We want a brushless digital hobby servo in the catalogue, for schools and robot clubs that build small arms and walkers, and for model shops. Students stall these things and then go on using them. So it has to hold 2.45 N m at stall for up to 8 seconds, then cut its own current, and carry 0.81 N m in steady use. Unloaded it should turn at 660°/s. All that is at 7.4 V, with no more than 14 W drawn at rated torque. Travel is 180° on ordinary servo pulses. It must know its angle at power-up and have no more than 0.6° of play at the output.

It has to drop into the brackets and arms people already own. That means four open-ended 4.5 mm holes on 49.5 × 10 mm, and a case that passes a 41 × 20.5 mm opening. The output axis sits 11.5 mm off the middle along the length, with the usual 25-tooth, 5.9 mm parallel spline and an M3 screw. Arm sockets are 3.5 mm deep, and linkages pull 20 to 24 mm from the shaft. Keep it under 40 mm tall including the output, and under 80 g. The lead is 300 mm, three wires, with a JR plug. Some of these go outdoors, so IP54. A club should be able to change a worn gear with a screwdriver.

We expect about 3,000 a year. This is a middle-priced product: buyers pay extra for one that lasts, but they do compare prices. We're a small precision machining and gear shop, so remember two limits. Our finest hob is module 0.3, and we can't hone a hardened bore as small as 2 mm.

The designer's answer:

**What the brief turns into**

- Stall on the shortest arm: 2.45 N m / 20 mm = 123 N sideways on the spline, held for 8 s at most.
- Steady use: 0.81 N m, with the heat leaving through the case.
- Speed: 660°/s is 110 rpm at the output.
- The case is 20 × 40.6 mm in plan, because the opening fixes it. Height is the free dimension.

**Stacking it under 40 mm**

1. *Board at the bottom, motor and angle sensor side by side above it, gears on top.* A long, thin motor lying flat could be lower, but it needs a bevel or crown stage, which our hobs don't cut. A short upright motor, Ø16 × 12, keeps every gear a plain spur. From the bottom: floor 0.8, room under the board 1.7, board 0.8, stand-off 0.3 and motor 12 put the motor's face at 15.6 mm. The deck's top is at 17.7, the gear room's ceiling at 26, the boss at 30.9 and the spline's tip at 34.9.

**Torque from a 16 mm motor**

2. *Motor wound to order, 3,950 rpm/V and 1 Ω.* At 7.4 V it turns 29,230 rpm, and 257.5:1 brings that to 113.5 rpm. This leaves 3% for no-load losses.
   - Stall needs 2.45 / 257.5 = 9.5 mN m, or 13.0 at an estimated 73% train efficiency.
   - With 0.1 Ω in lead and bridge, the motor gives about 16 mN m.
   - At 2.42 mN m/A, 13.0 mN m takes 5.4 A. The controller limits the current there.

3. *Four meshes: 8:32, 8:40, 11:41 and 11:38.* Three would save an axis. But the gear room is 16.8 mm wide, which limits the wheels to about 54 teeth at module 0.3 and 40 at 0.4. Three meshes then reach about 6.75 × 6.75 × 3.6 = 164:1. The first three meshes are module 0.3 and the last is 0.4, where the tooth force is 2.45 / 0.0076 = 322 N. Face widths grow with torque: 1.0, 1.1, 1.9 and 3.9 mm.

4. *Solid pinions with their own journals.* Bored gears on fixed 2 mm pins need fewer axes, but we can't finish the hardened bores. The first pinion's root diameter is also only 1.98 mm, so a 2 mm pin would leave it no rim. Pinions 1 to 3 are therefore solid, with ground journals in flanged phosphor bronze bushes. The worst bush, above the third gear, takes about 240 N at stall. About 1.8 mm of its journal bears, so that is 240 / (2 × 1.8) = 67 MPa.

5. *A hat-shaped second wheel.* The second gear's axis is only 1.2 mm from the motor's, so its lower bush can't go into the deck. A raised seat bridges the motor pinion instead, and the wheel hangs round that seat with 0.3 mm of radial clearance. The first wheel sits in a 1 mm recess. Overlapping wheels are 0.2 mm apart at rest, and still 0.1 mm when a shaft takes up its 0.1 mm of float.

**Holding the output still**

6. *Two ball bearings, 6 × 13 × 3.5, 10 mm apart.* At stall the mesh puts about 140 N on the upper and 205 N on the lower. A 20 mm arm pulling the worst way raises that to 330 and 275 N, against a static rating of 440 N. Plain bushes would carry this, but at a friction of 0.1 they would lose 0.1 × 605 N × 3 mm = 0.18 N m, or 7% of the stall torque.

7. *Output wheel, shaft and spline in one piece.* The spline's pitch is 5.9 / 25 = 0.236 mm per tooth in module terms, finer than our hob. The blank is metal-moulded with the spline and the blind, flatted sensor socket in it. Around the M3 thread the shaft is a 5.26/3 mm tube, where stall gives 96 MPa in torsion.

8. *Play is spent where it costs least.* The fast meshes get 0.05 and 0.04 mm of backlash, the slow ones 0.024 and 0.016. The last mesh alone gives 0.016 / 7.6 rad = 0.12° at the output. With journals and the other meshes, I estimate 0.48°.

9. *A potentiometer under the output shaft.* It reads the angle at power-up. A magnetic encoder would need its chip close to the shaft's end, which is 12.5 mm above the board, so it would need a second board. The potentiometer's split blade springs into the shaft's socket, which removes play between them. The blade fits two ways, half a turn apart, and the wrong one would point the arm backward. So the output wheel has a moulded dimple that belongs over the blade's painted prong.

**A case that cools, lines up and seals**

10. *Three milled aluminium parts, 6061-T6, black anodised.* At rated torque the winding, lead and bridge lose 1.9² × 1.1 = 4 W. A plastic case would hold that heat in and give softer bearing seats. Die casting needs a tool for each part, and the seats would still be machined. A two-part case would need a separate deck plate, since gears go in from above and the motor from below.

11. *Lips at both seams.* They have 0.02 mm of clearance a side, so the upper one lines up the bearing and bush seats of cover and deck. Each carries a 0.6 mm seal in a 0.48 mm gland, a 20% squeeze. An O-ring seals the shaft, and a rubber strain relief seals the lead.

12. *Four M2 × 22 screws from below* clamp all three parts and engage 5.6 mm of thread in the top cover.

**Wires**

The board is soldered to the motor's eight pins. The lead's three cores are soldered to the board, and the sensor has a short lead with a keyed plug. No wire crosses a moving joint.

**Making**

- Case parts: milled. All gear-train seats in the deck are cut from above in one set-up, so the last three centre distances don't depend on re-clamping. The motor's bore is cut from below, and the first mesh has the most backlash to allow for that.
- Wheels and pinions 1 to 3: 16MnCr5, turned, hobbed and case-hardened. The pinions' journals are ground. Each pinion's teeth are turned down to a stub that keys into a toothed hole in its wheel.
- Output gear: 16MnCr5, moulded, tapped, hobbed, hardened, ground and nickel-plated. Its teeth are cut thinner to leave room for the 5 µm of nickel.
- Motor pinion: 42CrMo4 in the heat-treated state, pressed on a flatted shaft.
- Bushes: turned and reamed, then sized with a ball once pressed in.
- Strain relief: moulded NBR.
- Control board: 0.8 mm FR4, etched and populated, with the six MOSFETs underneath, against the thermal pad.
- Bought: motor, potentiometer, bearings, seals, screws, thermal pad, connectors and lead.

**Assembly and service**

1. Press the bushes into the deck and top cover. Lay the shaft's O-ring in the top cover, because the upper bearing then closes off its gland. Press in the bearings by their outer rings.
2. Screw the potentiometer under the deck. Turn it to the middle of its track and paint the end of its right-hand prong, seen from above with the output at the far end.
3. Press pinions 1 to 3 into their wheels, and the motor pinion onto its shaft. Solder the board to the motor and the lead to the board, outside the case.
4. Plug in the sensor, fit motor, board and strain relief from below, and screw the motor down from above.
5. Drop in the first gear, second gear, output gear and third gear, with grease. The output gear's dimple goes over the painted prong.
6. Fit the two case seals, top cover, bottom cover with its thermal pad, and the four screws.
7. Calibrate the angle and set the current limit.

For service, the four screws free the top cover, and the gears lift out in reverse order.

**Check against the brief**

- Stall 2.45 N m: to be tested on a cool servo, and missed on one whose case is already at 50 °C, as the controller then cuts back the current. With a cold winding, the motor has enough torque down to 59% train efficiency. But stall puts 5.4² × 1 = 29 W into the winding, and at 1.27 Ω, about 70 K warmer, 7.4 V no longer drives more than 5.4 A. How warm it gets in 8 s has to be worked out; if it passes that, the motor needs a winding of lower resistance.
- 8 s stall cut-off: in the controller's firmware, to be tested.
- 0.81 N m in steady use: missed in still air, and to be tested for temperature. Holding still, 4 W from 53 cm² of case, at about 10 W/m²K, is 75 K above the room and burns fingers. In motion the gears also lose 27% of the other 10 W, and 6.7 W is 126 K. The controller therefore senses the board's temperature and cuts back the current to hold the case at 50 °C. In a room at 25 °C that allows 25 K instead of 75, so about 0.81 × √(25 / 75) = 0.47 N m held still, and less in motion. A servo that is already that hot won't hold its full stall torque either. To carry 0.81 N m the motor and gears must lose less or the case shed more; how has to be worked out.
- 660°/s: to be tested, with 3% in hand.
- 14 W at rated torque: to be tested. I estimate 1.9 A × 7.4 V = 14 W, with no margin.
- 180° travel: met by the gears and the sensor. The response to servo pulses is in the controller's firmware, to be tested. Angle at power-up: met within the sensor's 220°, missed beyond.
- Linkage at 20 to 24 mm: met for the bearings, with 330 N at worst against 440 N static.
- Play 0.6°: to be tested on every train. The last two meshes have little to spare for run-out.
- Holes, output position, spline and M3: met, with four open 4.5 mm holes on 49.5 × 10 mm, the axis 11.5 mm off the middle, 25 teeth on 5.9 mm and an M3 thread. The spline stands 4.0 mm above the boss for a 3.5 mm socket.
- Case through 41 × 20.5: met for the case itself at 40.6 × 20, but missed at the strain relief, where it is 46.1 mm long.
- Height: met, 34.9 mm against 40. Mass: met, 67.6 g against 80.
- Lead and plug: met, a 300 mm ribbon of three wires with a JR plug. Gear change with a screwdriver: met for the output gear and the three gears before it, missed for the motor pinion, which is pressed on its shaft. Motor, pinion, board and lead are therefore sold as one spare that screws in, with its current limit already set. It costs more than a gear, and the club must calibrate the angle itself, which the firmware has yet to be shown to allow.
- IP54: to be tested. Price: not costed. Cost and our machine hours at 3,000 a year have to be worked out before release, with the moulds for output gear and strain relief. Long life: not shown; gears, bushes and the sensor's carbon track need an endurance run.

Weak spots, and what must change:

- At stall the worst tooth flanks see an estimated 2,230 MPa, above their endurance limit. Stall is a short static case, and frequent stalling will wear the gears. Students do stall often, so whole trains must be tested with repeated stalls; if they wear out, the last two meshes need wider faces, within the 5.1 mm of height and 12.4 g left, and the same test again, as 10.9 mm of face in place of 5.8 still sees 2,230 × √(5.8 / 10.9) = 1,630 MPa.
- There is no mechanical stop. The sensor's track covers 220°, so an unpowered output can be turned beyond what it reads. A stop must keep the output within those 220° and bear the stall torque; its place has to be worked out.
- The strain relief stands 5.5 mm out from the end wall below the tabs. A closed bracket opening won't take it straight in. Relief and lead must move into a recess within the 40.6 mm; the room for it beside the board has to be worked out.
- The motor's winding is special, which ties us to one supplier's order.

The model below still lacks the stop, the recess for relief and lead, and a cure for the heat. It can't be released until they are made, the heating at stall and the cost are worked out, and the tests above are passed.

design.py (build123d, millimetres) builds the pieces and their assembly, and ends with product, the parts list, where each made piece names the folder of its shop programs. Its other words: bodies: what moves as one, the first standing still; joins: how the copies of a body hold; joints: a tree, each at 0 in the pose drawn; couples: gears, screws, belts and cables; cables: drawn only; order: each copy with the way it comes from, and how far; show: about six seconds of the product at work; yearly: how many are made in a year; spec: the ratings, loads, sizes and flows of such a product; drives: what moves each axis; tolerances: datums, sizes and fits that matter, by piece. Part 1 of 2:

FILE: design.py
import math
from collections import namedtuple

from build123d import *


# Case. Heights count from its bottom face, y runs toward the output and the lead.
WIDTH, LENGTH, HEIGHT, CORNER = 20, 40.6, 30, 1.5
LOW_SEAM, TOP_SEAM, SHOULDER, BOSS_TOP, TIP = 5.8, 17.8, 29.5, 30.9, 34.9
OUTPUT_Y, BOSS_D, SHAFT_HOLE = 11.5, 13, 6.2
PANEL_W, PANEL_L, PANEL_R = 16.2, 36.8, 2.2
SHOULDER_BEVEL, BEVEL, SEAM_BEVEL = 0.5, 0.3, 0.15  # bevels are cut before anodising and stay black
TAB_SPAN, TAB_LOW, TAB_TOP = 54.4, 20.55, 23.05
MOUNT_X, MOUNT_Y, MOUNT_D, MOUNT_LIP = 10, 49.5, 4.5, 0.5  # standard servo mounting: four open holes on 49.5 x 10
RELIEF_W, RELIEF_L, RELIEF_H, RELIEF_R, RELIEF_NOSE = 5, 5.2, 1.4, 2, 1
SCREW_X, SCREW_Y, SCREW_D, SCREW_HEAD_D, SCREW_HEAD_H = 15, 35.6, 2, 3.5, 1.3
SCREW_L, SCREW_PITCH, SCREW_HOLE, SCREW_TAPPED, SCREW_DRILLED = 22, 0.4, 2.2, 6.4, 7.4

# Both seams: an eight-sided lip of the middle case, with a loop seal in its groove, enters the cover.
WALL, SPIGOT_CUT, SPIGOT_R, SPIGOT_DEPTH, LEAD_IN = 0.8, 5.9, 3, 1.8, 0.2
LIP_H, LIP_PLAY, LIP_INSIDE = 1.5, 0.02, 1.05  # the upper lip lines up the seats of cover and deck
SEAL_CORD, GLAND, GROOVE_W, GROOVE_FOOT = 0.6, 0.48, 0.8, 0.2  # 20% squeeze

# Rooms in the case
FLOOR, LEDGE, WELL_W, WELL_L, WELL_END_W, WELL_END_L = 0.8, 2.3, 16.8, 28.6, 8.4, 36.4
BAY_TOP, DECK_UNDER, DECK, DECK_END, CEILING, GEAR_ROOM_W = 13, 15.6, 17.7, 4.2, 26, 16.8
RECESS_D, RECESS, COUNTERBORE_D = 10.2, 1, 3.6  # sink the first wheel and the motor's screws under the second wheel
ROOF, RIB_W, HOLLOW_W, HOLLOW_L, HOLLOW_Y, HOLLOW_R = 28.6, 5.6, 5.4, 19, -5.5, 2.6  # two hollows over the gears leave a rib for the bushes
SEAT_D, SEAT_TOP, CHAMBER_TOP = 6.2, 20.4, 18.4  # the second gear's seat bridges the motor pinion

# Gear train, 257.5 : 1. Each pinion has the profile shift, its wheel the opposite one.
Gear = namedtuple("Gear", "module teeth shift tip thinning")
PRESSURE_ANGLE = 20
NICKEL = 0.005  # on the output gear, teeth included


def mesh(module, pinion, wheel, shift, topped, backlash, coat=0):
    """A pinion and its wheel; topped: how much of the pinion's diameter is turned off, to leave a land of 0.4 modules.
    The wheel's teeth are cut thinner by the coat on both flanks, so the backlash is that of the finished pair."""
    coat_room = 2 * coat / math.cos(math.radians(PRESSURE_ANGLE))
    return (Gear(module, pinion, shift, module * (pinion + 2 + 2 * shift) - topped, backlash / 2),
            Gear(module, wheel, -shift, module * (wheel + 2 - 2 * shift), backlash / 2 + coat_room))


def centres(pinion, wheel):
    return pinion.module * (pinion.teeth + wheel.teeth) / 2


# The fast meshes, which the output hardly feels, have the most backlash. Finished teeth, journals and shaft add up to 0.48 degrees there.
MOTOR_PINION, FIRST_WHEEL = mesh(0.3, 8, 32, 0.5, topped=0.14, backlash=0.05)  # no hob is finer than module 0.3
FIRST_PINION, SECOND_WHEEL = mesh(0.3, 8, 40, 0.55, topped=0.14, backlash=0.04)
SECOND_PINION, THIRD_WHEEL = mesh(0.3, 11, 41, 0.45, topped=0.06, backlash=0.024)
THIRD_PINION, OUTPUT_WHEEL = mesh(0.4, 11, 38, 0.45, topped=0.06, backlash=0.016, coat=NICKEL)
THIRD_Y = OUTPUT_Y - centres(THIRD_PINION, OUTPUT_WHEEL)
SECOND_Y = THIRD_Y - centres(SECOND_PINION, THIRD_WHEEL)
FIRST_Y = SECOND_Y - centres(FIRST_PINION, SECOND_WHEEL)
MOTOR_Y = FIRST_Y + centres(MOTOR_PINION, FIRST_WHEEL)
# In the last two meshes, rated torque puts 245 MPa on the roots and 1280 on the flanks; stall, a static case, 740 and 2230.
FIRST_FACE, SECOND_FACE, THIRD_FACE, OUTPUT_FACE, MOTOR_PINION_L = 1, 1.1, 1.9, 3.9, 1.4
WHEEL_GAP, END_PLAY = 0.2, 0.1  # between wheels that overlap; float of each shaft
HAT_H, HAT_D, HAT_BORE, HAT_CROWN = 4.5, 8.4, 6.8, 2  # the second wheel sits over the raised seat
PRESS, FLANK_PLAY, BREAK = 0.02, 0.02, 0.15  # a wheel grips the tips of its pinion's stub and clears the flanks; lead-in of small pieces
# No grinding wheel enters the toothed sockets. They are kept free of carbon, and give to the hard stub

# Flanged bronze bushes, in deck and top cover
BUSH_BORE, BUSH_SEAT, BUSH_PRESS, BUSH_FLANGE_D, BUSH_FLANGE = 2, 3, 0.02, 4, 0.3
BUSH_L, SHORT_BUSH_L, BUSH_DRILLED = 2, 1, 2.7  # the short one lies over the motor
SHOULDER_Z = CEILING - BUSH_FLANGE - END_PLAY  # where the upper journals begin
FIRST_Z = DECK - RECESS + BUSH_FLANGE
SECOND_Z = FIRST_Z + FIRST_FACE + WHEEL_GAP
OUTPUT_Z = SECOND_Z + SECOND_FACE + WHEEL_GAP
THIRD_Z = OUTPUT_Z + OUTPUT_FACE + WHEEL_GAP
CROWN_Z = SEAT_TOP + BUSH_FLANGE

# Each pinion is cut on an arbor of its own, with two ground journals, as no bore of 2 can be honed here
Stub = namedtuple("Stub", "d pilot length")  # a pinion's turned-down teeth, and the hole that its wheel is broached from
Arbor = namedtuple("Arbor", "gear length stub near neck play")  # near: the journal at the stub; neck: between teeth and far journal
JOURNAL_L, NECK_D, BLEND = 2.2, 2.9, 0.1
FIRST_ARBOR = Arbor(FIRST_PINION, SHOULDER_Z - FIRST_Z, Stub(2.8, 2.3, FIRST_FACE), 1.2, 0, play=0.03)
SECOND_ARBOR = Arbor(SECOND_PINION, SHOULDER_Z - CROWN_Z, Stub(3.7, 3.2, HAT_CROWN), JOURNAL_L, 0, play=0.015)  # H7/f6
THIRD_ARBOR = Arbor(THIRD_PINION, SHOULDER_Z - OUTPUT_Z, Stub(4.7, 4.1, SHOULDER_Z - THIRD_Z), JOURNAL_L,
                    OUTPUT_Z - DECK - BUSH_FLANGE, play=0.015)  # H7/f6

# Output shaft, between two 618/6 bearings with a static rating of 440 N. At stall the mesh puts 140 N on the upper and 205 N on the lower;
# with an arm of 20 pulling the worst way they take 330 and 275 N.
BEARING_BORE, BEARING_D, BEARING_W, BEARING_RING = 6, 13, 3.5, 1
BEARING_SEAT, JOURNAL_D = BEARING_D - 0.01, BEARING_BORE - 0.004  # N7 and h5: pressed into the case parts, while the shaft slides in
RING_RELIEF_D, RING_RELIEF = 11, 0.1  # each seat's shoulder touches the outer ring only
UPPER_COLLAR_D, LOWER_COLLAR_D, LOWER_COLLAR = 6.6, 7.2, 0.3
UPPER_Z, LOWER_Z = SHOULDER_Z + END_PLAY, OUTPUT_Z - LOWER_COLLAR - BEARING_W
GLAND_Z = UPPER_Z + BEARING_W + RING_RELIEF
SHAFT_CORD, SHAFT_GLAND_D, SHAFT_GLAND_H = 0.8, 7.3, 1  # 19% squeeze
SPLINE_D, SPLINE_TEETH, SPLINE_DEPTH, SPLINE_LAND, SPLINE_L, SPLINE_BEVEL = 5.9, 25, 0.32, 0.1, 4.2, 0.4  # 25T servo spline, parallel
ARM_SCREW_D, ARM_SCREW_PITCH, ARM_SCREW_SINK = 3, 0.5, 3.5
ARM_TAPPED, ARM_DRILLED = 6.5, 7.5  # for an M3 x 6 arm screw
SOCKET_D, SOCKET_FLATS, SOCKET_L, SOCKET_SINK = 3.2, 1.8, 6, 3.8  # takes the sensor's blade
MARK_X, MARK_D = 5.3, 1  # a dimple in the wheel, on the side of the blade's painted prong
SHAFT_L, FOOT_L = TIP - OUTPUT_Z, OUTPUT_Z - LOWER_Z - END_PLAY

# Motor, wound to order: 3950 rpm/V give 110 rpm at 7.4 V. With 0.1 ohm in lead and bridge it can stall at 16 mNm, enough for 2.45 N m
# down to 59% of efficiency. The greased train has 73%, so the controller's current limit is set to that torque, at about 5.4 A.
MOTOR_D, MOTOR_L, MOTOR_ROOM, MOTOR_NOSE_D, NOSE_H, NOSE_PLAY = 16, 12, 16.2, 4, 0.8, 0.02
MAGNET_D, MAGNET_L, MOTOR_SHAFT_D, MOTOR_END_D, MOTOR_FLAT, MOTOR_PINION_Z = 7, 7, 1.5, 1.2, 0.15, 16.7
MOTOR_SCREWS, MOTOR_SCREW_L, MOTOR_TAPPED = 10, 3, 3
MOTOR_PRESS, MOTOR_BORE_LIMIT = 0.01, 0.004  # the pinion's bore is held plus or minus this limit, for a shaft end ground to h5
SMALL_SCREW_D, SMALL_SCREW_PITCH, SMALL_SCREW_HOLE = 1.6, 0.35, 1.8

# Potentiometer, under the bay's roof. Its blade is split, and its tips spring against the socket's flats.
POT_W, POT_R, POT_H, POT_NOSE_D, POT_SCREW_AT, POT_SCREW_L = 11, 2.5, 4, 5, 3.6, 6
POT_SCREWS = [(way * POT_SCREW_AT, way * POT_SCREW_AT) for way in (1, -1)]
POT_SHAFT_D, POT_SHAFT_L, BLADE, BLADE_L, BLADE_SLIT = 3, 8, 1.7, 6, 0.5
BLADE_TIP, BLADE_TIP_L = SOCKET_FLATS + 0.06, 1.5  # 4 N a side, on a socket that is moulded within 0.03
POT_LUG_X, POT_LUG_DOWN, POT_LUG_L = -2, 1.7, 0.6

# Board, and its terminals as rows: pitch, count, y, hole
BOARD, BOARD_PLAY = 0.8, 0.3
Row = namedtuple("Row", "pitch count y hole")
PHASE_ROW, HALL_ROW, LEAD_ROW = Row(4.6, 3, -3, 1), Row(1.6, 5, -11.5, 0.6), Row(2.2, 3, 13, 1)
TERMINAL_L, TERMINAL_PLAY, STAND_OFF = 1.6, 0.2, 0.3  # the board is soldered against the collars of the motor's pins
BOARD_Z = DECK_UNDER - MOTOR_L - STAND_OFF - BOARD  # 1.7 over the floor; no part underneath is higher than 1.2
PAD_W, PAD_L, PAD = 13.5, 17.5, 1.25  # thermal pad, squeezed a quarter by the six MOSFETs; centred, so the cover fits both ways

# The sensor's lead ends in a JST SH plug of three ways. Its socket opens toward +x; this is the point on the board under the middle of its mouth.
SH_AT = (-2.6, 3.4, BOARD_Z + BOARD)
SH_W, SH_L, SH_H, SH_PITCH, SH_WALL, SH_KEY, SH_ENTERS, SH_GRIP = 5, 4.25, 2.9, 1, 0.5, 0.4, 3, 2
SH_LOCK = 0.04

# Lead, strain relief and plug
LEAD_Z, CORE_D, CORE_WEB, SENSOR_WIRE_D = 7.5, 1.3, 0.5, 0.6
FLANGE_W, FLANGE_H, FLANGE_L, RUBBER_R = 6.8, 4.6, 1.5, 0.5
BOOT_ROOT, BOOT_END, BOOT_L = (6, 3.8), (5, 2.7), 4
NOTCH_W, NOTCH_TOP, NOTCH_SQUEEZE, HOOK, HOOK_TOP, LEAD_GRIP = 5.4, 9.2, 0.2, 1, 10, 0.2
PLUG_W, PLUG_L, PLUG_H, PLUG_PITCH, PLUG_KEY = 7.9, 14, 2.6, 2.54, 0.6  # JR servo plug for 0.64 square pins
CONTACT_W, CONTACT_L, PLUG_FRONT = 1.8, 10, 1
PLUG_AT = (6.5, 43, PLUG_H / 2)

UP, DOWN = (Align.CENTER, Align.CENTER, Align.MIN), (Align.CENTER, Align.CENTER, Align.MAX)


def places(row):
    return [((k - (row.count - 1) / 2) * row.pitch, row.y) for k in range(row.count)]


def polar(radius, angle):
    return radius * math.cos(angle), radius * math.sin(angle)


def case_outline():
    with BuildSketch() as outline:
        RectangleRounded(WIDTH, LENGTH, CORNER)
    return outline.sketch


def spigot(inset=0, radius=None, width=WIDTH - 2 * WALL):
    """The eight-sided mouth of both covers, or a line that far inside it."""
    cut = SPIGOT_CUT - (WIDTH - 2 * WALL - width) / 2 - inset * (2 - math.sqrt(2))
    with BuildSketch() as outline:
        Rectangle(width - 2 * inset, LENGTH - 2 * WALL - 2 * inset)
        chamfer(outline.vertices(), cut)
        fillet(outline.vertices(), radius or SPIGOT_R - inset)
    return outline.sketch


def bay():
    return spigot(LIP_INSIDE, SPIGOT_R)


def groove():
    with BuildSketch() as outline:
        add(spigot())
        add(spigot(GLAND), mode=Mode.SUBTRACT)
    return outline.sketch


def tab_outline():
    """Each hole opens to the tab's end between two round lips."""
    reach = MOUNT_D / 2 + MOUNT_LIP
    end = (TAB_SPAN - MOUNT_Y) / 2
    rise = end - MOUNT_LIP
    side = math.sqrt(reach ** 2 - rise ** 2)
    with BuildSketch() as keyhole:
        Polygon((0, 0), (side, rise), (side, end), (-side, end), (-side, rise), align=None)
        with Locations((side, rise), (-side, rise)):
            Circle(MOUNT_LIP, mode=Mode.SUBTRACT)
        Circle(MOUNT_D / 2)
    with BuildSketch() as outline:
        RectangleRounded(WIDTH, TAB_SPAN, CORNER)
        for turn in (0, 180):
            with Locations(*[Rot(Z=turn) * Pos(x, MOUNT_Y / 2) for x in (-MOUNT_X / 2, MOUNT_X / 2)]):
                add(keyhole.sketch, mode=Mode.SUBTRACT)
    return outline.sketch


def foot_outline():
    """The bottom face: a cross between the four screw reliefs."""
    with BuildSketch() as outline:
        Rectangle(WIDTH, LENGTH)
        with GridLocations(WIDTH, LENGTH, 2, 2):
            RectangleRounded(2 * RELIEF_W, 2 * RELIEF_L, RELIEF_R, mode=Mode.SUBTRACT)
        fillet([v for v in outline.vertices() if abs(v.X) > WIDTH / 2 - 0.1 or abs(v.Y) > LENGTH / 2 - 0.1], RELIEF_NOSE)
    return outline.sketch


def well_outline():
    with BuildSketch() as outline:
        RectangleRounded(WELL_W, WELL_L, SPIGOT_R)
        RectangleRounded(WELL_END_W, WELL_END_L, SPIGOT_R)
    return outline.sketch


def deck_outline():
    """The deck ends at the block of the lower bearing."""
    with BuildSketch() as outline:
        add(bay())
        split(bisect_by=Plane.XZ.offset(-DECK_END))
        fillet(outline.vertices().group_by(Axis.Y)[-1], SPIGOT_R)
    return outline.sketch


def hollow(side):
    with BuildSketch() as outline:
        with Locations((side * (RIB_W + HOLLOW_W) / 2, HOLLOW_Y)):
            RectangleRounded(HOLLOW_W, HOLLOW_L, HOLLOW_R)
    return outline.sketch


def teeth(gear, tip=None):
    """Involute spur teeth with round roots, the first on +x."""
    m, z, alpha = gear.module, gear.teeth, math.radians(PRESSURE_ANGLE)
    pitch, outer = m * z / 2, (tip or gear.tip) / 2
    base, root = pitch * math.cos(alpha), pitch - m * (1.25 - gear.shift)
    foot = max(base, root + 0.4 * m)
    thickness = m * (math.pi / 2 + 2 * gear.shift * math.tan(alpha)) - gear.thinning

    def half(radius):
        pressure = math.acos(min(1, base / radius))
        return thickness / (2 * pitch) + math.tan(alpha) - alpha - math.tan(pressure) + pressure

    step = 2 * math.pi / z
    with BuildSketch() as outline:
        with BuildLine():
            for k in range(z):
                for side in (-1, 1):
                    ThreePointArc(*[polar(r, k * step + side * half(r)) for r in (foot, (foot + outer) / 2, outer)])
                ThreePointArc(*[polar(outer, k * step + side * half(outer)) for side in (-1, 0, 1)])
                ThreePointArc(polar(foot, k * step + half(foot)), polar(root, (k + 0.5) * step), polar(foot, (k + 1) * step - half(foot)))
        make_face()
    return outline.sketch


def stub_socket(arbor):
    """A wheel's hole: it grips the tips of the pinion's teeth, and their flanks key it."""
    with BuildSketch() as outline:
        add(teeth(arbor.gear._replace(thinning=arbor.gear.thinning - FLANK_PLAY), arbor.stub.d - PRESS))
        Circle(arbor.stub.pilot / 2)
    return outline.sketch


def flatted(d, across, flats):
    """A round with one flat (across: from the flat to the far side) or two."""
    with BuildSketch() as outline:
        Circle(d / 2)
        with Locations((0 if flats == 2 else (across - d) / 2 - 0.5, 0)):
            Rectangle(across if flats == 2 else across + 1, 2 * d, mode=Mode.INTERSECT)
    return outline.sketch


def serration():
    step, land = 2 * math.pi / SPLINE_TEETH, SPLINE_LAND / SPLINE_D
    tip, root = SPLINE_D / 2, SPLINE_D / 2 - SPLINE_DEPTH
    tooth = [(root, land - step / 2), (tip, -land), (tip, land), (root, step / 2 - land)]
    with BuildSketch() as outline:
        Polygon(*[polar(r, k * step + a) for k in range(SPLINE_TEETH) for r, a in tooth], align=None)
    return outline.sketch


def spline():
    """The serrated end of the output shaft, in the output gear's place."""
    with BuildPart() as part:
        extrude(Pos(Z=SHAFT_L - SPLINE_L) * serration(), amount=SPLINE_L)
        with Locations((0, 0, SHAFT_L)):
            Cone(SPLINE_D / 2 - SPLINE_BEVEL + SPLINE_L, SPLINE_D / 2 - SPLINE_BEVEL, SPLINE_L, align=DOWN, mode=Mode.INTERSECT)
    return part.part


def countersink(d):
    """A 90 degree cone with its mouth on z = 0, pointing down."""
    with BuildPart() as cone:
        Cone(0, d / 2, d / 2, align=DOWN)
    return cone.part


def blade_socket():
    """The room of the sensor's blade, in the output gear's place."""
    with BuildPart() as socket:
        extrude(Pos(Z=-FOOT_L) * flatted(SOCKET_D, SOCKET_FLATS, 2), amount=SOCKET_L)
        with Locations((0, 0, -FOOT_L)):
            add(countersink(SOCKET_SINK), rotation=(180, 0, 0))
    return socket.part


def turned(*points):
    """Half the section of a round piece, from (radius, height) points."""
    with BuildSketch(Plane.XZ) as section:
        Polygon(*points, align=None)
    return section.sketch


def tapped_hole(d, pitch, tapped, drilled, sink):
    """A blind tapped hole with its countersink and drill point, downward from z = 0."""
    core = (d - pitch) / 2
    with BuildPart() as hole:
        revolve(turned((0, 0), (sink / 2, 0), (d / 2, (d - sink) / 2), (d / 2, -tapped), (core, -tapped),
                       (core, -drilled), (0, -drilled - core * math.tan(math.radians(20)))), Axis.Z)
    return hole.part


def rims(part, z):
    """The outer edges, and the rims of the holes from the longest down, of the largest flat face at that height."""
    face = max((f for f in part.faces().filter_by(Plane.XY) if abs(f.center().Z - z) < 1e-4), key=lambda f: f.area)
    return [w.edges() for w in (face.outer_wire(), *sorted(face.inner_wires(), key=lambda w: -w.length))]


def round_edges(part, d, z):
    return [e for e in part.edges().filter_by(GeomType.CIRCLE) if abs(2 * e.radius - d) < 1e-4 and abs(e.arc_center.Z - z) < 1e-4]


def make_bottom_cover():
    """A tray whose ledge backs the board against a knock."""
    with BuildPart() as cover:
        extrude(foot_outline(), amount=RELIEF_H)
        chamfer(rims(cover, 0)[0], BEVEL)
        extrude(Pos(Z=RELIEF_H) * case_outline(), amount=LOW_SEAM - RELIEF_H)
        extrude(Pos(Z=LEDGE) * spigot(), amount=LOW_SEAM, mode=Mode.SUBTRACT)
        extrude(Pos(Z=FLOOR) * well_outline(), amount=LEDGE, mode=Mode.SUBTRACT)
        chamfer(rims(cover, LOW_SEAM)[0], SEAM_BEVEL)
        chamfer(rims(cover, LOW_SEAM)[1], LEAD_IN)
        with GridLocations(SCREW_X, SCREW_Y, 2, 2):
            Hole(SCREW_HOLE / 2)
    return cover.part


def make_middle_case():
    """The gear deck above, the rooms of motor and sensor below. Its origin lies in the lower seam."""
    def level(z, y=0):
        return Pos(0, y, z - LOW_SEAM)

    with BuildPart() as case:
        extrude(level(LOW_SEAM - LIP_H) * spigot(LIP_PLAY), amount=TOP_SEAM - LOW_SEAM + 2 * LIP_H)
        chamfer(case.edges().group_by(Axis.Z)[0] + case.edges().group_by(Axis.Z)[-1], LEAD_IN)
        extrude(level(TOP_SEAM + GROOVE_FOOT) * groove(), amount=GROOVE_W, mode=Mode.SUBTRACT)
        extrude(level(LOW_SEAM - GROOVE_FOOT) * groove(), amount=-GROOVE_W, mode=Mode.SUBTRACT)
        extrude(case_outline(), amount=TOP_SEAM - LOW_SEAM)
        # deck, with the raised seat of the second gear, the first wheel's recess and the bush seats
        extrude(level(DECK) * deck_outline(), amount=2 * LIP_H, mode=Mode.SUBTRACT)
        with Locations(level(DECK, SECOND_Y)):
            Cylinder(SEAT_D / 2, SEAT_TOP - DECK, align=UP)
        with Locations(level(DECK - RECESS, FIRST_Y)):
            Cylinder(RECESS_D / 2, SEAT_TOP, align=UP, mode=Mode.SUBTRACT)
        with Locations(level(DECK - RECESS, FIRST_Y), level(SEAT_TOP, SECOND_Y), level(DECK, THIRD_Y)):
            Cylinder(BUSH_SEAT / 2, BUSH_DRILLED, align=DOWN, mode=Mode.SUBTRACT)
            add(countersink(BUSH_SEAT + 2 * BREAK), mode=Mode.SUBTRACT)
        # seat of the lower bearing, and under it the sensor's pilot and screws
        with Locations(level(LOWER_Z, OUTPUT_Y)):
            Cylinder(BEARING_SEAT / 2, 2 * BEARING_W, align=UP, mode=Mode.SUBTRACT)
            Cylinder(RING_RELIEF_D / 2, RING_RELIEF, align=DOWN, mode=Mode.SUBTRACT)
            Hole(POT_NOSE_D / 2)
            with Locations(*POT_SCREWS):
                Hole(SMALL_SCREW_D / 2)
        chamfer(round_edges(case, BEARING_SEAT, TOP_SEAM + LIP_H - LOW_SEAM), LEAD_IN)
        # bay, and the notch of the strain relief
        extrude(level(BAY_TOP) * bay(), amount=-BAY_TOP, mode=Mode.SUBTRACT)
        with Locations(level(NOTCH_TOP, LENGTH / 2)):
            Box(NOTCH_W, 6, NOTCH_TOP, align=DOWN, mode=Mode.SUBTRACT)
        # motor room; one bore is the motor's pilot and the pinion's chamber
        with Locations(level(BAY_TOP, MOTOR_Y)):
            Cylinder(MOTOR_ROOM / 2, DECK_UNDER - BAY_TOP, align=UP, mode=Mode.SUBTRACT)
            Cylinder(MOTOR_NOSE_D / 2, CHAMBER_TOP - BAY_TOP, align=UP, mode=Mode.SUBTRACT)
        with Locations(level(DECK, MOTOR_Y)):
            with GridLocations(MOTOR_SCREWS, 0, 2, 1):
                CounterBoreHole(SMALL_SCREW_HOLE / 2, COUNTERBORE_D / 2, RECESS)
        chamfer(round_edges(case, MOTOR_NOSE_D, DECK_UNDER - LOW_SEAM) + round_edges(case, POT_NOSE_D, BAY_TOP - LOW_SEAM), LEAD_IN)
        with GridLocations(SCREW_X, SCREW_Y, 2, 2):
            Hole(SCREW_HOLE / 2)
    return case.part


def make_top_cover():
    """The gear room, with the mounting tabs. Its origin lies in the upper seam."""
    def level(z, y=0):
        return Pos(0, y, z - TOP_SEAM)

    with BuildPart() as cover:
        extrude(level(TAB_LOW) * tab_outline(), amount=TAB_TOP - TAB_LOW)
        chamfer(cover.edges().group_by(Axis.Z)[-1], BEVEL)
        chamfer(cover.edges().group_by(Axis.Z)[0], SEAM_BEVEL)
        extrude(case_outline(), amount=SHOULDER - TOP_SEAM)
        chamfer(cover.edges().group_by(Axis.Z)[-1], SHOULDER_BEVEL)
        with BuildSketch(level(SHOULDER)):
            RectangleRounded(PANEL_W, PANEL_L, PANEL_R)
        extrude(amount=HEIGHT - SHOULDER)
        chamfer(cover.edges().group_by(Axis.Z)[-1], BEVEL)
        with Locations(level(HEIGHT, OUTPUT_Y)):
            Cylinder(BOSS_D / 2, BOSS_TOP - HEIGHT, align=UP)
        chamfer(cover.edges().group_by(Axis.Z)[-1], BEVEL)
        # spigot and gear room
        extrude(spigot(), amount=SPIGOT_DEPTH, mode=Mode.SUBTRACT)
        extrude(spigot(width=GEAR_ROOM_W), amount=CEILING - TOP_SEAM, mode=Mode.SUBTRACT)
        for side in (-1, 1):
            extrude(level(CEILING) * hollow(side), amount=ROOF - CEILING, mode=Mode.SUBTRACT)
        chamfer(rims(cover, 0)[0], SEAM_BEVEL)
        chamfer(rims(cover, 0)[1], LEAD_IN)
        # bearing seat, gland of the shaft seal, bush seats
        with Locations(level(GLAND_Z, OUTPUT_Y)):
            Cylinder(RING_RELIEF_D / 2, RING_RELIEF, align=DOWN, mode=Mode.SUBTRACT)
            Cylinder(SHAFT_GLAND_D / 2, SHAFT_GLAND_H, align=UP, mode=Mode.SUBTRACT)
            Hole(SHAFT_HOLE / 2)
        with Locations(level(UPPER_Z, OUTPUT_Y)):
            Cylinder(BEARING_SEAT / 2, BEARING_W, align=UP, mode=Mode.SUBTRACT)
        with Locations(*[level(CEILING, y) for y in (FIRST_Y, SECOND_Y, THIRD_Y)]):
            Cylinder(BUSH_SEAT / 2, BUSH_DRILLED, align=UP, mode=Mode.SUBTRACT)
        chamfer(round_edges(cover, BEARING_SEAT, CEILING - TOP_SEAM), BEVEL)
        chamfer(round_edges(cover, SHAFT_GLAND_D, GLAND_Z - TOP_SEAM) + round_edges(cover, BUSH_SEAT, CEILING - TOP_SEAM), BREAK)
        with GridLocations(SCREW_X, SCREW_Y, 2, 2):
            add(tapped_hole(SCREW_D, SCREW_PITCH, SCREW_TAPPED, SCREW_DRILLED, SCREW_HOLE), rotation=(180, 0, 0), mode=Mode.SUBTRACT)
    return cover.part


def make_output_gear():
    """Wheel, shaft and spline in one, with a journal and a collar for each bearing. Its origin lies in the wheel's underside."""
    # No machine here cuts so fine a spline, so the blank is metal-moulded
    with BuildPart() as gear:
        extrude(teeth(OUTPUT_WHEEL), amount=OUTPUT_FACE)
        Cylinder(UPPER_COLLAR_D / 2, SHOULDER_Z - OUTPUT_Z, align=UP)
        Cylinder(LOWER_COLLAR_D / 2, LOWER_COLLAR, align=DOWN)
        with Locations((0, 0, -FOOT_L)):
            Cylinder(JOURNAL_D / 2, FOOT_L + SHAFT_L - SPLINE_L, align=UP)
        fillet(round_edges(gear, UPPER_COLLAR_D, OUTPUT_FACE), BEVEL)
        chamfer(round_edges(gear, JOURNAL_D, -FOOT_L), BEVEL)
        chamfer(round_edges(gear, JOURNAL_D, SHAFT_L - SPLINE_L), LEAD_IN)
        add(spline())
        add(blade_socket(), mode=Mode.SUBTRACT)
        with Locations((0, 0, SHAFT_L)):
            add(tapped_hole(ARM_SCREW_D, ARM_SCREW_PITCH, ARM_TAPPED, ARM_DRILLED, ARM_SCREW_SINK), mode=Mode.SUBTRACT)
        with Locations((MARK_X, 0, OUTPUT_FACE)):
            add(countersink(MARK_D), mode=Mode.SUBTRACT)
    return gear.part


def near_end(arbor):
    """(radius, height) along an arbor's first journal and its stub, which begins at z = 0."""
    r, stub = (BUSH_BORE - arbor.play) / 2, arbor.stub.d / 2
    return [(r - BREAK, -arbor.near), (r, BREAK - arbor.near), (r, -BLEND), (r + BLEND, 0),
            (stub - BREAK, 0), (stub, BREAK), (stub, arbor.stub.length)]


def far_end(arbor):
    """(radius, height) along an arbor's other journal, from its shoulder on."""
    r, z = (BUSH_BORE - arbor.play) / 2, arbor.length + arbor.neck
    return [((NECK_D if arbor.neck else arbor.gear.tip) / 2, z), (r + BLEND, z), (r, z + BLEND),
            (r, z + JOURNAL_L - BREAK), (r - BREAK, z + JOURNAL_L)]


def pinion(arbor):
    tip, end = arbor.gear.tip / 2, arbor.length + arbor.neck + JOURNAL_L
    neck = [(tip, arbor.length), (NECK_D / 2, arbor.length)] if arbor.neck else []
    with BuildPart() as part:
        revolve(turned((0, -arbor.near), *near_end(arbor), (tip, arbor.stub.length), *neck, *far_end(arbor), (0, end)), Axis.Z)
        extrude(teeth(arbor.gear, arbor.gear.tip + 0.02), amount=end, both=True, mode=Mode.INTERSECT)
    return part.part


def socket_lead_in(arbor):
    return arbor.stub.d + 2 * BLEND


def wheel_hole(arbor, top):
    """The toothed socket, with its lead-in at that height."""
    with BuildPart() as hole:
        extrude(stub_socket(arbor), amount=top)
        with Locations((0, 0, top)):
            add(countersink(socket_lead_in(arbor)))
    return hole.part


def flat_wheel(gear, face, arbor):
    with BuildPart() as part:
        extrude(teeth(gear), amount=face)
        add(wheel_hole(arbor, face), mode=Mode.SUBTRACT)
    return part.part


def make_first_pinion():
    return pinion(FIRST_ARBOR)


def make_second_pinion():
    return pinion(SECOND_ARBOR)


def make_third_pinion():
    return pinion(THIRD_ARBOR)


def make_first_wheel():
    return flat_wheel(FIRST_WHEEL, FIRST_FACE, FIRST_ARBOR)


def make_second_wheel():
    with BuildPart() as wheel:
        extrude(teeth(SECOND_WHEEL), amount=SECOND_FACE)
        Cylinder(HAT_D / 2, HAT_H, align=UP)
        Cylinder(HAT_BORE / 2, HAT_H - HAT_CROWN, align=UP, mode=Mode.SUBTRACT)
        add(wheel_hole(SECOND_ARBOR, HAT_H), mode=Mode.SUBTRACT)
    return wheel.part


def make_third_wheel():
    return flat_wheel(THIRD_WHEEL, THIRD_FACE, THIRD_ARBOR)


def motor_pinion_bore():
    return flatted(MOTOR_END_D - MOTOR_PRESS, MOTOR_END_D - MOTOR_FLAT - MOTOR_PRESS, 1)


def make_motor_pinion():
    with BuildPart() as part:
        extrude(teeth(MOTOR_PINION), amount=MOTOR_PINION_L)
        extrude(motor_pinion_bore(), amount=MOTOR_PINION_L, mode=Mode.SUBTRACT)
    return part.part


def bush_outside(length):
    """(radius, height) along a bush's outside, from its small end; the flange seats at z = 0."""
    r = (BUSH_SEAT + BUSH_PRESS) / 2
    return [(r - BREAK, length), (r, length - BREAK), (r, 0), (BUSH_FLANGE_D / 2, 0), (BUSH_FLANGE_D / 2, -BUSH_FLANGE)]


def bush(length):
    with BuildPart() as part:
        revolve(turned((BUSH_BORE / 2, length), *bush_outside(length), (BUSH_BORE / 2, -BUSH_FLANGE)), Axis.Z)
        chamfer(round_edges(part, BUSH_BORE, -BUSH_FLANGE), BREAK)
    return part.part


def make_pin_bush():
    return bush(BUSH_L)


def make_short_bush():
    return bush(SHORT_BUSH_L)


def lead_slot():
    """The ribbon's own section, a little smaller, so that the rubber grips it and seals its grooves."""
    with BuildSketch(Plane.XZ) as slot:
        with GridLocations(CORE_D, 0, 3, 1):
            Circle((CORE_D - LEAD_GRIP) / 2)
        Rectangle(2 * CORE_D, CORE_WEB)
    return slot.sketch


def relief_body():
    """The strain relief without its passage. Its origin lies where the lead leaves the wall."""
    def level(z):
        return Pos(0, -LENGTH / 2, z - LEAD_Z)

    neck_w, neck_l = NOTCH_W + 2 * NOTCH_SQUEEZE, WALL + LIP_INSIDE + HOOK
    with BuildPart() as relief:
        # neck in the notch, hook behind the wall, and a tongue that carries the loop seal across the notch
        extrude(level(LOW_SEAM) * case_outline(), amount=NOTCH_TOP + NOTCH_SQUEEZE - LOW_SEAM)
        extrude(level(LOW_SEAM) * bay(), amount=HOOK_TOP - LOW_SEAM)
        extrude(level(LOW_SEAM) * spigot(LIP_PLAY), amount=-LIP_H)
        extrude(level(LOW_SEAM - GROOVE_FOOT) * groove(), amount=-GROOVE_W, mode=Mode.SUBTRACT)
        Box(neck_w, 2 * neck_l, HEIGHT, mode=Mode.INTERSECT)
        with BuildSketch(Plane.XZ):
            RectangleRounded(FLANGE_W, FLANGE_H, RUBBER_R)
        extrude(amount=-FLANGE_L)
        for size, y in ((BOOT_ROOT, FLANGE_L), (BOOT_END, FLANGE_L + BOOT_L)):
            with BuildSketch(Plane.XZ.offset(-y)):
                RectangleRounded(*size, RUBBER_R)
        loft(ruled=True)
    return relief.part


def make_strain_relief():
    with BuildPart() as relief:
        add(relief_body())
        extrude(lead_slot(), amount=FLANGE_L + BOOT_L, both=True, mode=Mode.SUBTRACT)
    return relief.part


def make_control_board():
    with BuildPart() as board:
        extrude(spigot(BOARD_PLAY), amount=BOARD)
        for row in (PHASE_ROW, HALL_ROW, LEAD_ROW):
            with Locations(*places(row)):
                Hole(row.hole / 2)
    return board.part


# Bought pieces

def make_motor_stator():
    """The can, with its front face at z = 0 and its terminals at the back."""
    with BuildPart() as motor:
        Cylinder(MOTOR_D / 2, MOTOR_L, align=DOWN)
        chamfer(motor.edges().filter_by(GeomType.CIRCLE), BEVEL)
        Cylinder((MOTOR_NOSE_D - NOSE_PLAY) / 2, NOSE_H, align=UP)
        with Locations((0, 0, -MOTOR_L / 2)):
            Cylinder(MAGNET_D / 2 + 0.2, MAGNET_L + 0.2, mode=Mode.SUBTRACT)
        Hole(MOTOR_SHAFT_D / 2 + 0.02)
        with GridLocations(MOTOR_SCREWS, 0, 2, 1):
            Cylinder(SMALL_SCREW_D / 2, MOTOR_TAPPED, align=DOWN, mode=Mode.SUBTRACT)
        for row in (PHASE_ROW, HALL_ROW):
            with Locations(*[(x, y - MOTOR_Y, -MOTOR_L) for x, y in places(row)]):
                Cylinder((row.hole - TERMINAL_PLAY) / 2, TERMINAL_L, align=DOWN)
                Cylinder(row.hole / 2 + TERMINAL_PLAY, STAND_OFF, align=DOWN)
    return motor.part


def make_motor_rotor():
    """The shaft shows at the back, where it is supported while the pinion is pressed on."""
    shoulder = MOTOR_PINION_Z - DECK_UNDER
    with BuildPart() as rotor:
        with Locations((0, 0, shoulder)):
            Cylinder(MOTOR_SHAFT_D / 2, MOTOR_L + shoulder, align=DOWN)
        with Locations((0, 0, -MOTOR_L / 2)):
            Cylinder(MAGNET_D / 2, MAGNET_L)
        extrude(Pos(Z=shoulder) * flatted(MOTOR_END_D, MOTOR_END_D - MOTOR_FLAT, 1), amount=MOTOR_PINION_L)
        chamfer(rotor.edges().group_by(Axis.Z)[-1], BLEND)
    return rotor.part


def make_potentiometer_body():
    """Its seating face lies at z = 0; its three lugs point toward the motor."""
    with BuildPart() as body:
        with BuildSketch():
            RectangleRounded(POT_W, POT_W, POT_R)
        extrude(amount=-POT_H)
        Cylinder((POT_NOSE_D - NOSE_PLAY) / 2, NOSE_H, align=UP)
        with Locations((0, 0, -POT_H / 2)):
            Cylinder(POT_SHAFT_D + 0.2, 1.2, mode=Mode.SUBTRACT)
            Cylinder(POT_SHAFT_D / 2 + 0.02, POT_H, align=UP, mode=Mode.SUBTRACT)
        with Locations(*POT_SCREWS):
            Hole(SMALL_SCREW_HOLE / 2)
        with Locations((POT_LUG_X, -POT_W / 2, -POT_LUG_DOWN)):
            with GridLocations(SH_PITCH, 0, 3, 1):
                Box(SENSOR_WIRE_D, 2 * POT_LUG_L, 0.3)
    return body.part


def make_potentiometer_shaft():
    """Only the tips of the two prongs touch the socket, so they take up its size and its run-out."""
    root, tips = POT_SHAFT_L - BLADE_L, POT_SHAFT_L - BLADE_TIP_L
    with BuildPart() as shaft:
        with Locations((0, 0, -POT_H / 2)):
            Cylinder(POT_SHAFT_D, 1)
            Cylinder(POT_SHAFT_D / 2, root + POT_H / 2, align=UP)
        extrude(flatted(POT_SHAFT_D, BLADE, 2), amount=tips)
        extrude(Pos(Z=tips) * flatted(POT_SHAFT_D, BLADE_TIP, 2), amount=BLADE_TIP_L)
        chamfer(shaft.edges().group_by(Axis.Z)[-1], BEVEL)
        with Locations((0, 0, root)):
            Box(BLADE_SLIT, 2 * POT_SHAFT_D, BLADE_L, align=UP, mode=Mode.SUBTRACT)
    return shaft.part


def plug_section(oversize=0):
    """The sensor plug's nose, seen along x; two bevels key it."""
    with BuildSketch(Plane.YZ) as section:
        with Locations((0, SH_H / 2)):
            Rectangle(SH_W - 2 * SH_WALL + oversize, SH_H - 2 * SH_WALL)
        chamfer(section.vertices().group_by(Axis.Y)[0], SH_KEY)
    return section.sketch


def make_sensor_socket():
    with BuildPart() as socket:
        Box(SH_L, SH_W, SH_H, align=(Align.MAX, Align.CENTER, Align.MIN))
        extrude(plug_section(), amount=SH_ENTERS, dir=(-1, 0, 0), mode=Mode.SUBTRACT)
    return socket.part


def make_sensor_plug():
    with BuildPart() as plug:
        extrude(plug_section(SH_LOCK), amount=SH_ENTERS, dir=(-1, 0, 0))
        with Locations((SH_GRIP / 2, 0, SH_H / 2)):
            Box(SH_GRIP, SH_W, SH_H - SH_WALL)
        with BuildSketch(Plane.YZ.offset(SH_GRIP)):
            with Locations((0, SH_H / 2)):
                with GridLocations(SH_PITCH, 0, 3, 1):
                    Circle(SENSOR_WIRE_D / 2 + 0.05)
        extrude(amount=-SH_WALL, mode=Mode.SUBTRACT)
    return plug.part


def make_output_bearing_inner():
    with BuildPart() as ring:
        Cylinder(BEARING_BORE / 2 + BEARING_RING, BEARING_W, align=UP)
        Hole(BEARING_BORE / 2)
        chamfer(round_edges(ring, BEARING_BORE, 0) + round_edges(ring, BEARING_BORE, BEARING_W), BREAK)
    return ring.part


def make_output_bearing_outer():
    with BuildPart() as ring:
        Cylinder(BEARING_D / 2, BEARING_W, align=UP)
        chamfer(ring.edges().filter_by(GeomType.CIRCLE), BREAK)
        Hole(BEARING_D / 2 - BEARING_RING)
        with BuildSketch(Plane.XY.offset(BEVEL)):
            Circle(BEARING_D / 2 - BEARING_RING)
            Circle(BEARING_BORE / 2 + BEARING_RING + 0.02, mode=Mode.SUBTRACT)
        extrude(amount=BEARING_W - 2 * BEVEL)
    return ring.part


def make_case_seal():
    """A round O-ring, as it lies stretched round a lip."""
    path = spigot(GLAND / 2).face().outer_wire()
    with BuildPart() as seal:
        with BuildSketch(Plane(path @ 0, z_dir=path % 0)):
            Circle(SEAL_CORD / 2)
        sweep(path=path)
    return seal.part


def make_shaft_seal():
    with BuildPart() as seal:
        Torus((BEARING_BORE + SHAFT_CORD) / 2, SHAFT_CORD / 2)
    return seal.part


def make_thermal_pad():
    with BuildPart() as pad:
        with BuildSketch():
            RectangleRounded(PAD_W, PAD_L, RUBBER_R)
        extrude(amount=PAD)
    return pad.part


def pan_screw(d, length, head_d, head_h):
    with BuildPart() as screw:
        Cylinder(head_d / 2, head_h, align=UP)
        fillet(screw.edges().group_by(Axis.Z)[-1], head_h / 2)
        Cylinder(d / 2, length, align=DOWN)
        chamfer(screw.edges().group_by(Axis.Z)[0], d / 10)
        for plane in (Plane.XZ, Plane.YZ):
            with BuildSketch(plane):
                Polygon((-d / 2, head_h), (-d / 6, head_h / 4), (d / 6, head_h / 4), (d / 2, head_h), align=None)
            extrude(amount=d / 8, both=True, mode=Mode.SUBTRACT)
    return screw.part


def make_case_screw():
    return pan_screw(SCREW_D, SCREW_L, SCREW_HEAD_D, SCREW_HEAD_H)


def make_motor_screw():
    return pan_screw(SMALL_SCREW_D, MOTOR_SCREW_L, 2 * SMALL_SCREW_D, SCREW_HEAD_H)


def make_sensor_screw():
    return pan_screw(SMALL_SCREW_D, POT_SCREW_L, 2 * SMALL_SCREW_D, SCREW_HEAD_H)


def make_plug_housing():
    """The lead enters at y = 0; two bevels key it, and a latch in each window holds a contact."""
    with BuildPart() as housing:
        with BuildSketch(Plane.XZ) as section:
            Rectangle(PLUG_W, PLUG_H)
            chamfer(section.vertices().group_by(Axis.Y)[0], PLUG_KEY)
        extrude(amount=PLUG_L)
        for depth, size in ((PLUG_L - PLUG_FRONT, CONTACT_W), (PLUG_L, CONTACT_W / 2)):
            with BuildSketch(Plane.XZ):
                with GridLocations(PLUG_PITCH, 0, 3, 1):
                    Rectangle(size, size)
            extrude(amount=depth, mode=Mode.SUBTRACT)
        with BuildSketch(Pos(0, -PLUG_L / 2)):
            with GridLocations(PLUG_PITCH, 0, 3, 1):
                Rectangle(CONTACT_W, 6)
                with Locations((0, 1.5)):
                    Rectangle(CONTACT_W / 2, 3, mode=Mode.SUBTRACT)
        extrude(amount=PLUG_H, mode=Mode.SUBTRACT)
    return housing.part


def make_plug_contact():
    """A crimp socket, its mouth at y = 0."""
    with BuildPart() as contact:
        with BuildSketch(Plane.XZ):
            Rectangle(CONTACT_W, CONTACT_W)
        extrude(amount=-CONTACT_L)
        with BuildSketch(Plane.XZ):
            Rectangle(0.64, 0.64)
        extrude(amount=-0.6 * CONTACT_L, mode=Mode.SUBTRACT)
    return contact.part


def in_mesh(gear, turn, toward, other):
    """The turn, in degrees, at which other meshes with gear; toward: where it lies, seen from gear."""
    return (toward + 180 - (180 - gear.teeth * (toward - turn)) / other.teeth) % (360 / other.teeth)


THIRD_TURN = in_mesh(OUTPUT_WHEEL, 0, -90, THIRD_PINION)
SECOND_TURN = in_mesh(THIRD_WHEEL, THIRD_TURN, -90, SECOND_PINION)
FIRST_TURN = in_mesh(SECOND_WHEEL, SECOND_TURN, -90, FIRST_PINION)
MOTOR_TURN = in_mesh(FIRST_WHEEL, FIRST_TURN, 90, MOTOR_PINION)
OVER = Rot(X=180)
GROOVE_MIDDLE = GROOVE_FOOT + GROOVE_W / 2
CONTACT_Y = PLUG_AT[1] - PLUG_L + PLUG_FRONT


def lead_core(side, colour):
    """One core of the 300 long ribbon: from its pad, out through the strain relief, up behind the case and round a coil to the plug."""
    coil_y, coil_r, coil_x, coil_lead, oval = 52.5, 9.5, -2.8, 4.1, 1.35
    way = [((0, LEAD_ROW.y + LEAD_Z - BOARD_Z - BOARD, LEAD_Z), (0, 1, 0)), ((0, LENGTH / 2 + FLANGE_L + BOOT_L + 1, LEAD_Z), (0, 1, 0)),
           ((-1.7, 35, 17), (-0.17, 0.2, 1)), ((-3.3, 36, 30), (-0.08, 0, 1)), ((-4.3, 36, 47), (-0.06, 0, 1)),
           ((-5.1, 49, 58.6), (0, 1, 0)), ((-4.8, coil_y + oval * coil_r, 45), (0.04, 0, -1))]
    for quarter in range(9):
        y, z = polar(coil_r, -quarter * math.pi / 2)
        way.append(((coil_x + coil_lead * quarter / 4, coil_y + oval * y, coil_r + CORE_D / 2 + z), (coil_lead / (2 * math.pi), oval * z, -y)))
    way.append(((PLUG_AT[0], coil_y, PLUG_AT[2]), (0, -1, 0)))
    through = [["frame", [side * LEAD_ROW.pitch, LEAD_ROW.y, BOARD_Z + BOARD], [0, 0, 1]]]
    through += [["frame", [x + side * CORE_D, y, z], list(heading)] for (x, y, z), heading in way]
    through += [["frame", [PLUG_AT[0] + side * PLUG_PITCH, y, PLUG_AT[2]], [0, -1, 0]] for y in (PLUG_AT[1], CONTACT_Y + CONTACT_L)]
    return {"d": CORE_D, "finish": colour, "through": through}


def sensor_wire(side, colour):
    """One wire of the sensor's 25 long lead, which lies in a loop between motor and sensor: enough to plug it in with the board 10 out."""
    lug_y, high, low = OUTPUT_Y - POT_W / 2 - POT_LUG_L, BAY_TOP - POT_LUG_DOWN, SH_AT[2] + SH_H / 2
    turn, loop_x, loop_r = 2.9, 5, 2.4
    y, plug_y = lug_y - turn + side * SH_PITCH, SH_AT[1] + side * SH_PITCH
    way = [((POT_LUG_X + side * SH_PITCH, lug_y, high), (0, -1, 0)), ((POT_LUG_X + turn, y, high), (1, 0, 0)), ((loop_x, y, high), (1, 0, 0)),
           ((loop_x + loop_r, (y + plug_y) / 2, high - loop_r), (0, 0.15, -1)), ((loop_x, plug_y, high - 2 * loop_r), (-1, 0, 0)),
           ((SH_AT[0] + SH_GRIP, plug_y, low), (-1, 0, 0))]
    return {"d": SENSOR_WIRE_D, "finish": colour, "through": [["frame", list(point), list(heading)] for point, heading in way]}

if __name__ == "__main__":
    case_screw, motor_screw, sensor_screw = make_case_screw(), make_motor_screw(), make_sensor_screw()
    pin_bush, case_seal, contact = make_pin_bush(), make_case_seal(), make_plug_contact()
    inner_ring, outer_ring = make_output_bearing_inner(), make_output_bearing_outer()
    assembly = Compound(children=[
        Pos(0, 0, LOW_SEAM) * make_middle_case(),  # Middle case-1
        Pos(0, 0, TOP_SEAM) * make_top_cover(),  # Top cover-1
        Pos(0, 0, 0) * make_bottom_cover(),  # Bottom cover-1
        *[Pos(Z=RELIEF_H) * place * OVER * case_screw for place in GridLocations(SCREW_X, SCREW_Y, 2, 2)],  # Case screw
        *[Pos(Z=z) * case_seal for z in (LOW_SEAM - GROOVE_MIDDLE, TOP_SEAM + GROOVE_MIDDLE)],  # Case seal
        Pos(0, OUTPUT_Y, OUTPUT_Z) * make_output_gear(),  # Output gear-1
        *[Pos(0, OUTPUT_Y, z) * inner_ring for z in (LOWER_Z, UPPER_Z)],  # Output bearing inner
        *[Pos(0, OUTPUT_Y, z) * outer_ring for z in (LOWER_Z, UPPER_Z)],  # Output bearing outer
        Pos(0, OUTPUT_Y, GLAND_Z + SHAFT_GLAND_H / 2) * make_shaft_seal(),  # Shaft seal-1
        Pos(0, THIRD_Y, SHOULDER_Z) * Rot(Z=THIRD_TURN) * OVER * make_third_pinion(),  # Third pinion-1
        Pos(0, THIRD_Y, THIRD_Z + THIRD_FACE) * Rot(Z=THIRD_TURN) * OVER * make_third_wheel(),  # Third wheel-1
        Pos(0, SECOND_Y, CROWN_Z) * Rot(Z=SECOND_TURN) * make_second_pinion(),  # Second pinion-1
        Pos(0, SECOND_Y, SECOND_Z) * Rot(Z=SECOND_TURN) * make_second_wheel(),  # Second wheel-1
        Pos(0, FIRST_Y, FIRST_Z) * Rot(Z=FIRST_TURN) * make_first_pinion(),  # First pinion-1
        Pos(0, FIRST_Y, FIRST_Z) * Rot(Z=FIRST_TURN) * make_first_wheel(),  # First wheel-1
        Pos(0, FIRST_Y, DECK - RECESS) * OVER * make_short_bush(),  # Short bush-1
        *[Pos(0, y, z) * OVER * pin_bush for y, z in ((SECOND_Y, SEAT_TOP), (THIRD_Y, DECK))],  # Pin bush
        *[Pos(0, y, CEILING) * pin_bush for y in (FIRST_Y, SECOND_Y, THIRD_Y)],  # Pin bush
        Pos(0, MOTOR_Y, DECK_UNDER) * make_motor_stator(),  # Motor stator-1
        Pos(0, MOTOR_Y, DECK_UNDER) * Rot(Z=MOTOR_TURN) * make_motor_rotor(),  # Motor rotor-1
        Pos(0, MOTOR_Y, MOTOR_PINION_Z) * Rot(Z=MOTOR_TURN) * make_motor_pinion(),  # Motor pinion-1
        *[Pos(way * MOTOR_SCREWS / 2, MOTOR_Y, DECK - RECESS) * motor_screw for way in (-1, 1)],  # Motor screw
        Pos(0, OUTPUT_Y, BAY_TOP) * make_potentiometer_body(),  # Potentiometer body-1
        Pos(0, OUTPUT_Y, BAY_TOP) * make_potentiometer_shaft(),  # Potentiometer shaft-1
        *[Pos(x, OUTPUT_Y + y, BAY_TOP - POT_H) * OVER * sensor_screw for x, y in POT_SCREWS],  # Sensor screw
        Pos(0, 0, BOARD_Z) * make_control_board(),  # Control board-1
        Pos(*SH_AT) * make_sensor_socket(),  # Sensor socket-1
        Pos(*SH_AT) * make_sensor_plug(),  # Sensor plug-1
        Pos(0, 0, FLOOR) * make_thermal_pad(),  # Thermal pad-1
        Pos(0, LENGTH / 2, LEAD_Z) * make_strain_relief(),  # Strain relief-1
        Pos(*PLUG_AT) * make_plug_housing(),  # Plug housing-1
        *[Pos(PLUG_AT[0] + side * PLUG_PITCH, CONTACT_Y, PLUG_AT[2]) * contact for side in (-1, 0, 1)],  # Plug contact
    ])

CASE = {"material": "aluminium 6061-T6", "finish": "#1b2029 anodised aluminium"}
GEAR_STEEL = {"material": "case-hardening steel 16MnCr5", "finish": "steel"}
PINION_STEEL = {"material": "alloy steel 42CrMo4", "finish": "steel"}  # as sold, 30 HRC: tough enough to be pressed on a thin shaft
BRONZE = {"material": "phosphor bronze", "finish": "bronze"}
MOTOR = {"bought": "brushless motor 1612, 4 poles, 3 Hall sensors, 7.4 V 14 W rated, 3950 rpm/V, 1 ohm, 18 mNm at stall",
         "finish": "steel", "material": "steel"}
POT = {"bought": "carbon film potentiometer 5 k, 11 mm, 220 degrees, endless, split shaft"}
BEARING = {"bought": "ball bearing 618/6, open, 6 x 13 x 3.5", "finish": "steel", "material": "steel"}
PLUG = {"bought": "JR servo plug, 3 crimp sockets at 2.54 pitch"}
ABOVE, BELOW = [0, 0, 1], [0, 0, -1]
RATED, STALL, SPEED = 0.81, 2.45, 660  # N m, and degrees a second without load, at 7.4 V; stall is held for 8 s at most


def hinge(name, y, z, **more):
    return {"name": name, "type": "hinge", "on": "frame", "moves": name, "at": [0, y, z], "axis": ABOVE, **more}


def put(*copies, way=ABOVE, travel=20):
    return {"put": list(copies), "from": way, "travel": travel}


product = {
    "name": "Brushless servo",
    "yearly": 3000,
    "pieces": {
        "Top cover": {"folder": "top_cover", **CASE},
        "Middle case": {"folder": "middle_case", **CASE},
        "Bottom cover": {"folder": "bottom_cover", **CASE},
        "Output gear": {"folder": "output_gear", **GEAR_STEEL, "finish": "nickel"},
        "Third pinion": {"folder": "third_pinion", **GEAR_STEEL},
        "Third wheel": {"folder": "third_wheel", **GEAR_STEEL},
        "Second pinion": {"folder": "second_pinion", **GEAR_STEEL},
        "Second wheel": {"folder": "second_wheel", **GEAR_STEEL},
        "First pinion": {"folder": "first_pinion", **GEAR_STEEL},
        "First wheel": {"folder": "first_wheel", **GEAR_STEEL},
        "Motor pinion": {"folder": "motor_pinion", **PINION_STEEL},
        "Pin bush": {"folder": "pin_bush", **BRONZE},
        "Short bush": {"folder": "short_bush", **BRONZE},
        "Strain relief": {"folder": "strain_relief", "material": "rubber NBR", "finish": "black rubber"},
        "Control board": {"folder": "control_board", "material": "FR4", "finish": "green"},
        "Motor stator": {**MOTOR, "grams": 14, "threads": [
            {"male": False, "d": SMALL_SCREW_D, "pitch": SMALL_SCREW_PITCH, "from": [x, 0, 0], "to": [x, 0, -MOTOR_TAPPED]}
            for x in (-MOTOR_SCREWS / 2, MOTOR_SCREWS / 2)]},
        "Motor rotor": {**MOTOR, "grams": 2.1},
        "Potentiometer body": {**POT, "finish": "black plastic", "material": "PBT-GF30", "grams": 0.8},
        "Potentiometer shaft": {**POT, "finish": "brass", "material": "brass", "grams": 0.6},
        "Sensor socket": {"bought": "JST SM03B-SRSS-TB socket, 3 ways at 1 pitch, side entry", "finish": "#e8e2d0 plastic", "material": "PA6", "grams": 0.08},
        "Sensor plug": {"bought": "JST SHR-03V-S-B plug, 3 crimp contacts at 1 pitch", "finish": "white plastic", "material": "PBT-GF30", "grams": 0.05},
        "Output bearing inner": {**BEARING, "grams": 0.55},
        "Output bearing outer": {**BEARING, "grams": 1.3},
        "Case seal": {"bought": "O-ring 30 x 0.6 NBR", "finish": "black rubber", "material": "rubber NBR"},
        "Shaft seal": {"bought": "ORING 6x0.8", "finish": "black rubber", "material": "rubber NBR"},
        "Thermal pad": {"bought": "thermal gap pad 1.25 mm, 3 W/mK, self-adhesive", "finish": "#8fb4d9 rubber", "material": "silicone", "grams": 0.7},
        "Case screw": {"bought": "pan head screw M2 x 22, JIS B1111, cross recess, black zinc", "finish": "blackened steel", "material": "steel", "threads": [
            {"male": True, "d": SCREW_D, "pitch": SCREW_PITCH, "from": [0, 0, 0], "to": [0, 0, -SCREW_L]}]},
        "Motor screw": {"bought": f"ISO7045 M{SMALL_SCREW_D}x{MOTOR_SCREW_L}"},
        "Sensor screw": {"bought": f"ISO7045 M{SMALL_SCREW_D}x{POT_SCREW_L}"},
        "Plug housing": {**PLUG, "finish": "black plastic", "material": "PA6", "grams": 0.2},
        "Plug contact": {**PLUG, "finish": "tin", "material": "phosphor bronze", "grams": 0.06},
    },
    "bodies": {
        "frame": ["Middle case-1"],
        "output": ["Output gear-1", "Output bearing inner-1", "Output bearing inner-2", "Potentiometer shaft-1"],
        "third gear": ["Third pinion-1", "Third wheel-1"],
        "second gear": ["Second pinion-1", "Second wheel-1"],
        "first gear": ["First pinion-1", "First wheel-1"],
        "rotor": ["Motor rotor-1", "Motor pinion-1"],
    },
    "joins": [
        ["First pinion-1", "First wheel-1", "press"],
        ["Second pinion-1", "Second wheel-1", "press"],
        ["Third pinion-1", "Third wheel-1", "press"],
        ["Motor pinion-1", "Motor rotor-1", "press"],
        *[[copy, "Middle case-1", "press"] for copy in ("Short bush-1", "Pin bush-1", "Pin bush-2", "Output bearing outer-1")],
        *[[copy, "Top cover-1", "press"] for copy in ("Pin bush-3", "Pin bush-4", "Pin bush-5", "Output bearing outer-2")],
        ["Sensor socket-1", "Control board-1", "solder"],
        ["Sensor plug-1", "Sensor socket-1", "press"],  # its friction lock
        ["Control board-1", "Motor stator-1", "solder"],  # on the motor's eight pins
        ["Thermal pad-1", "Bottom cover-1", "glue"],  # by its own adhesive face
    ],
    "tolerances": {
        "Motor pinion": {"features": [{"at": [(MOTOR_PRESS - MOTOR_END_D) / 2, 0, MOTOR_PINION_L / 2], "size": [-MOTOR_BORE_LIMIT, MOTOR_BORE_LIMIT]}]},
    },
    "joints": [
        hinge("output", OUTPUT_Y, UPPER_Z, range=[-90, 90]),  # the controller's range: there is no stop
        hinge("third gear", THIRD_Y, THIRD_Z),
        hinge("second gear", SECOND_Y, THIRD_Z),
        hinge("first gear", FIRST_Y, CROWN_Z),
        hinge("rotor", MOTOR_Y, DECK_UNDER),
    ],
    "couples": [
        {"follows": "third gear", "drive": "output", "ratio": -OUTPUT_WHEEL.teeth / THIRD_PINION.teeth, "between": ["Third pinion-1", "Output gear-1"]},
        {"follows": "second gear", "drive": "third gear", "ratio": -THIRD_WHEEL.teeth / SECOND_PINION.teeth, "between": ["Second pinion-1", "Third wheel-1"]},
        {"follows": "first gear", "drive": "second gear", "ratio": -SECOND_WHEEL.teeth / FIRST_PINION.teeth, "between": ["First pinion-1", "Second wheel-1"]},
        {"follows": "rotor", "drive": "first gear", "ratio": -FIRST_WHEEL.teeth / MOTOR_PINION.teeth, "between": ["Motor pinion-1", "First wheel-1"]},
    ],
    "drives": [{"joint": "output", "by": ["Motor stator-1", "Motor rotor-1"], "rated": RATED, "peak": STALL, "speed": SPEED, "brake": False}],
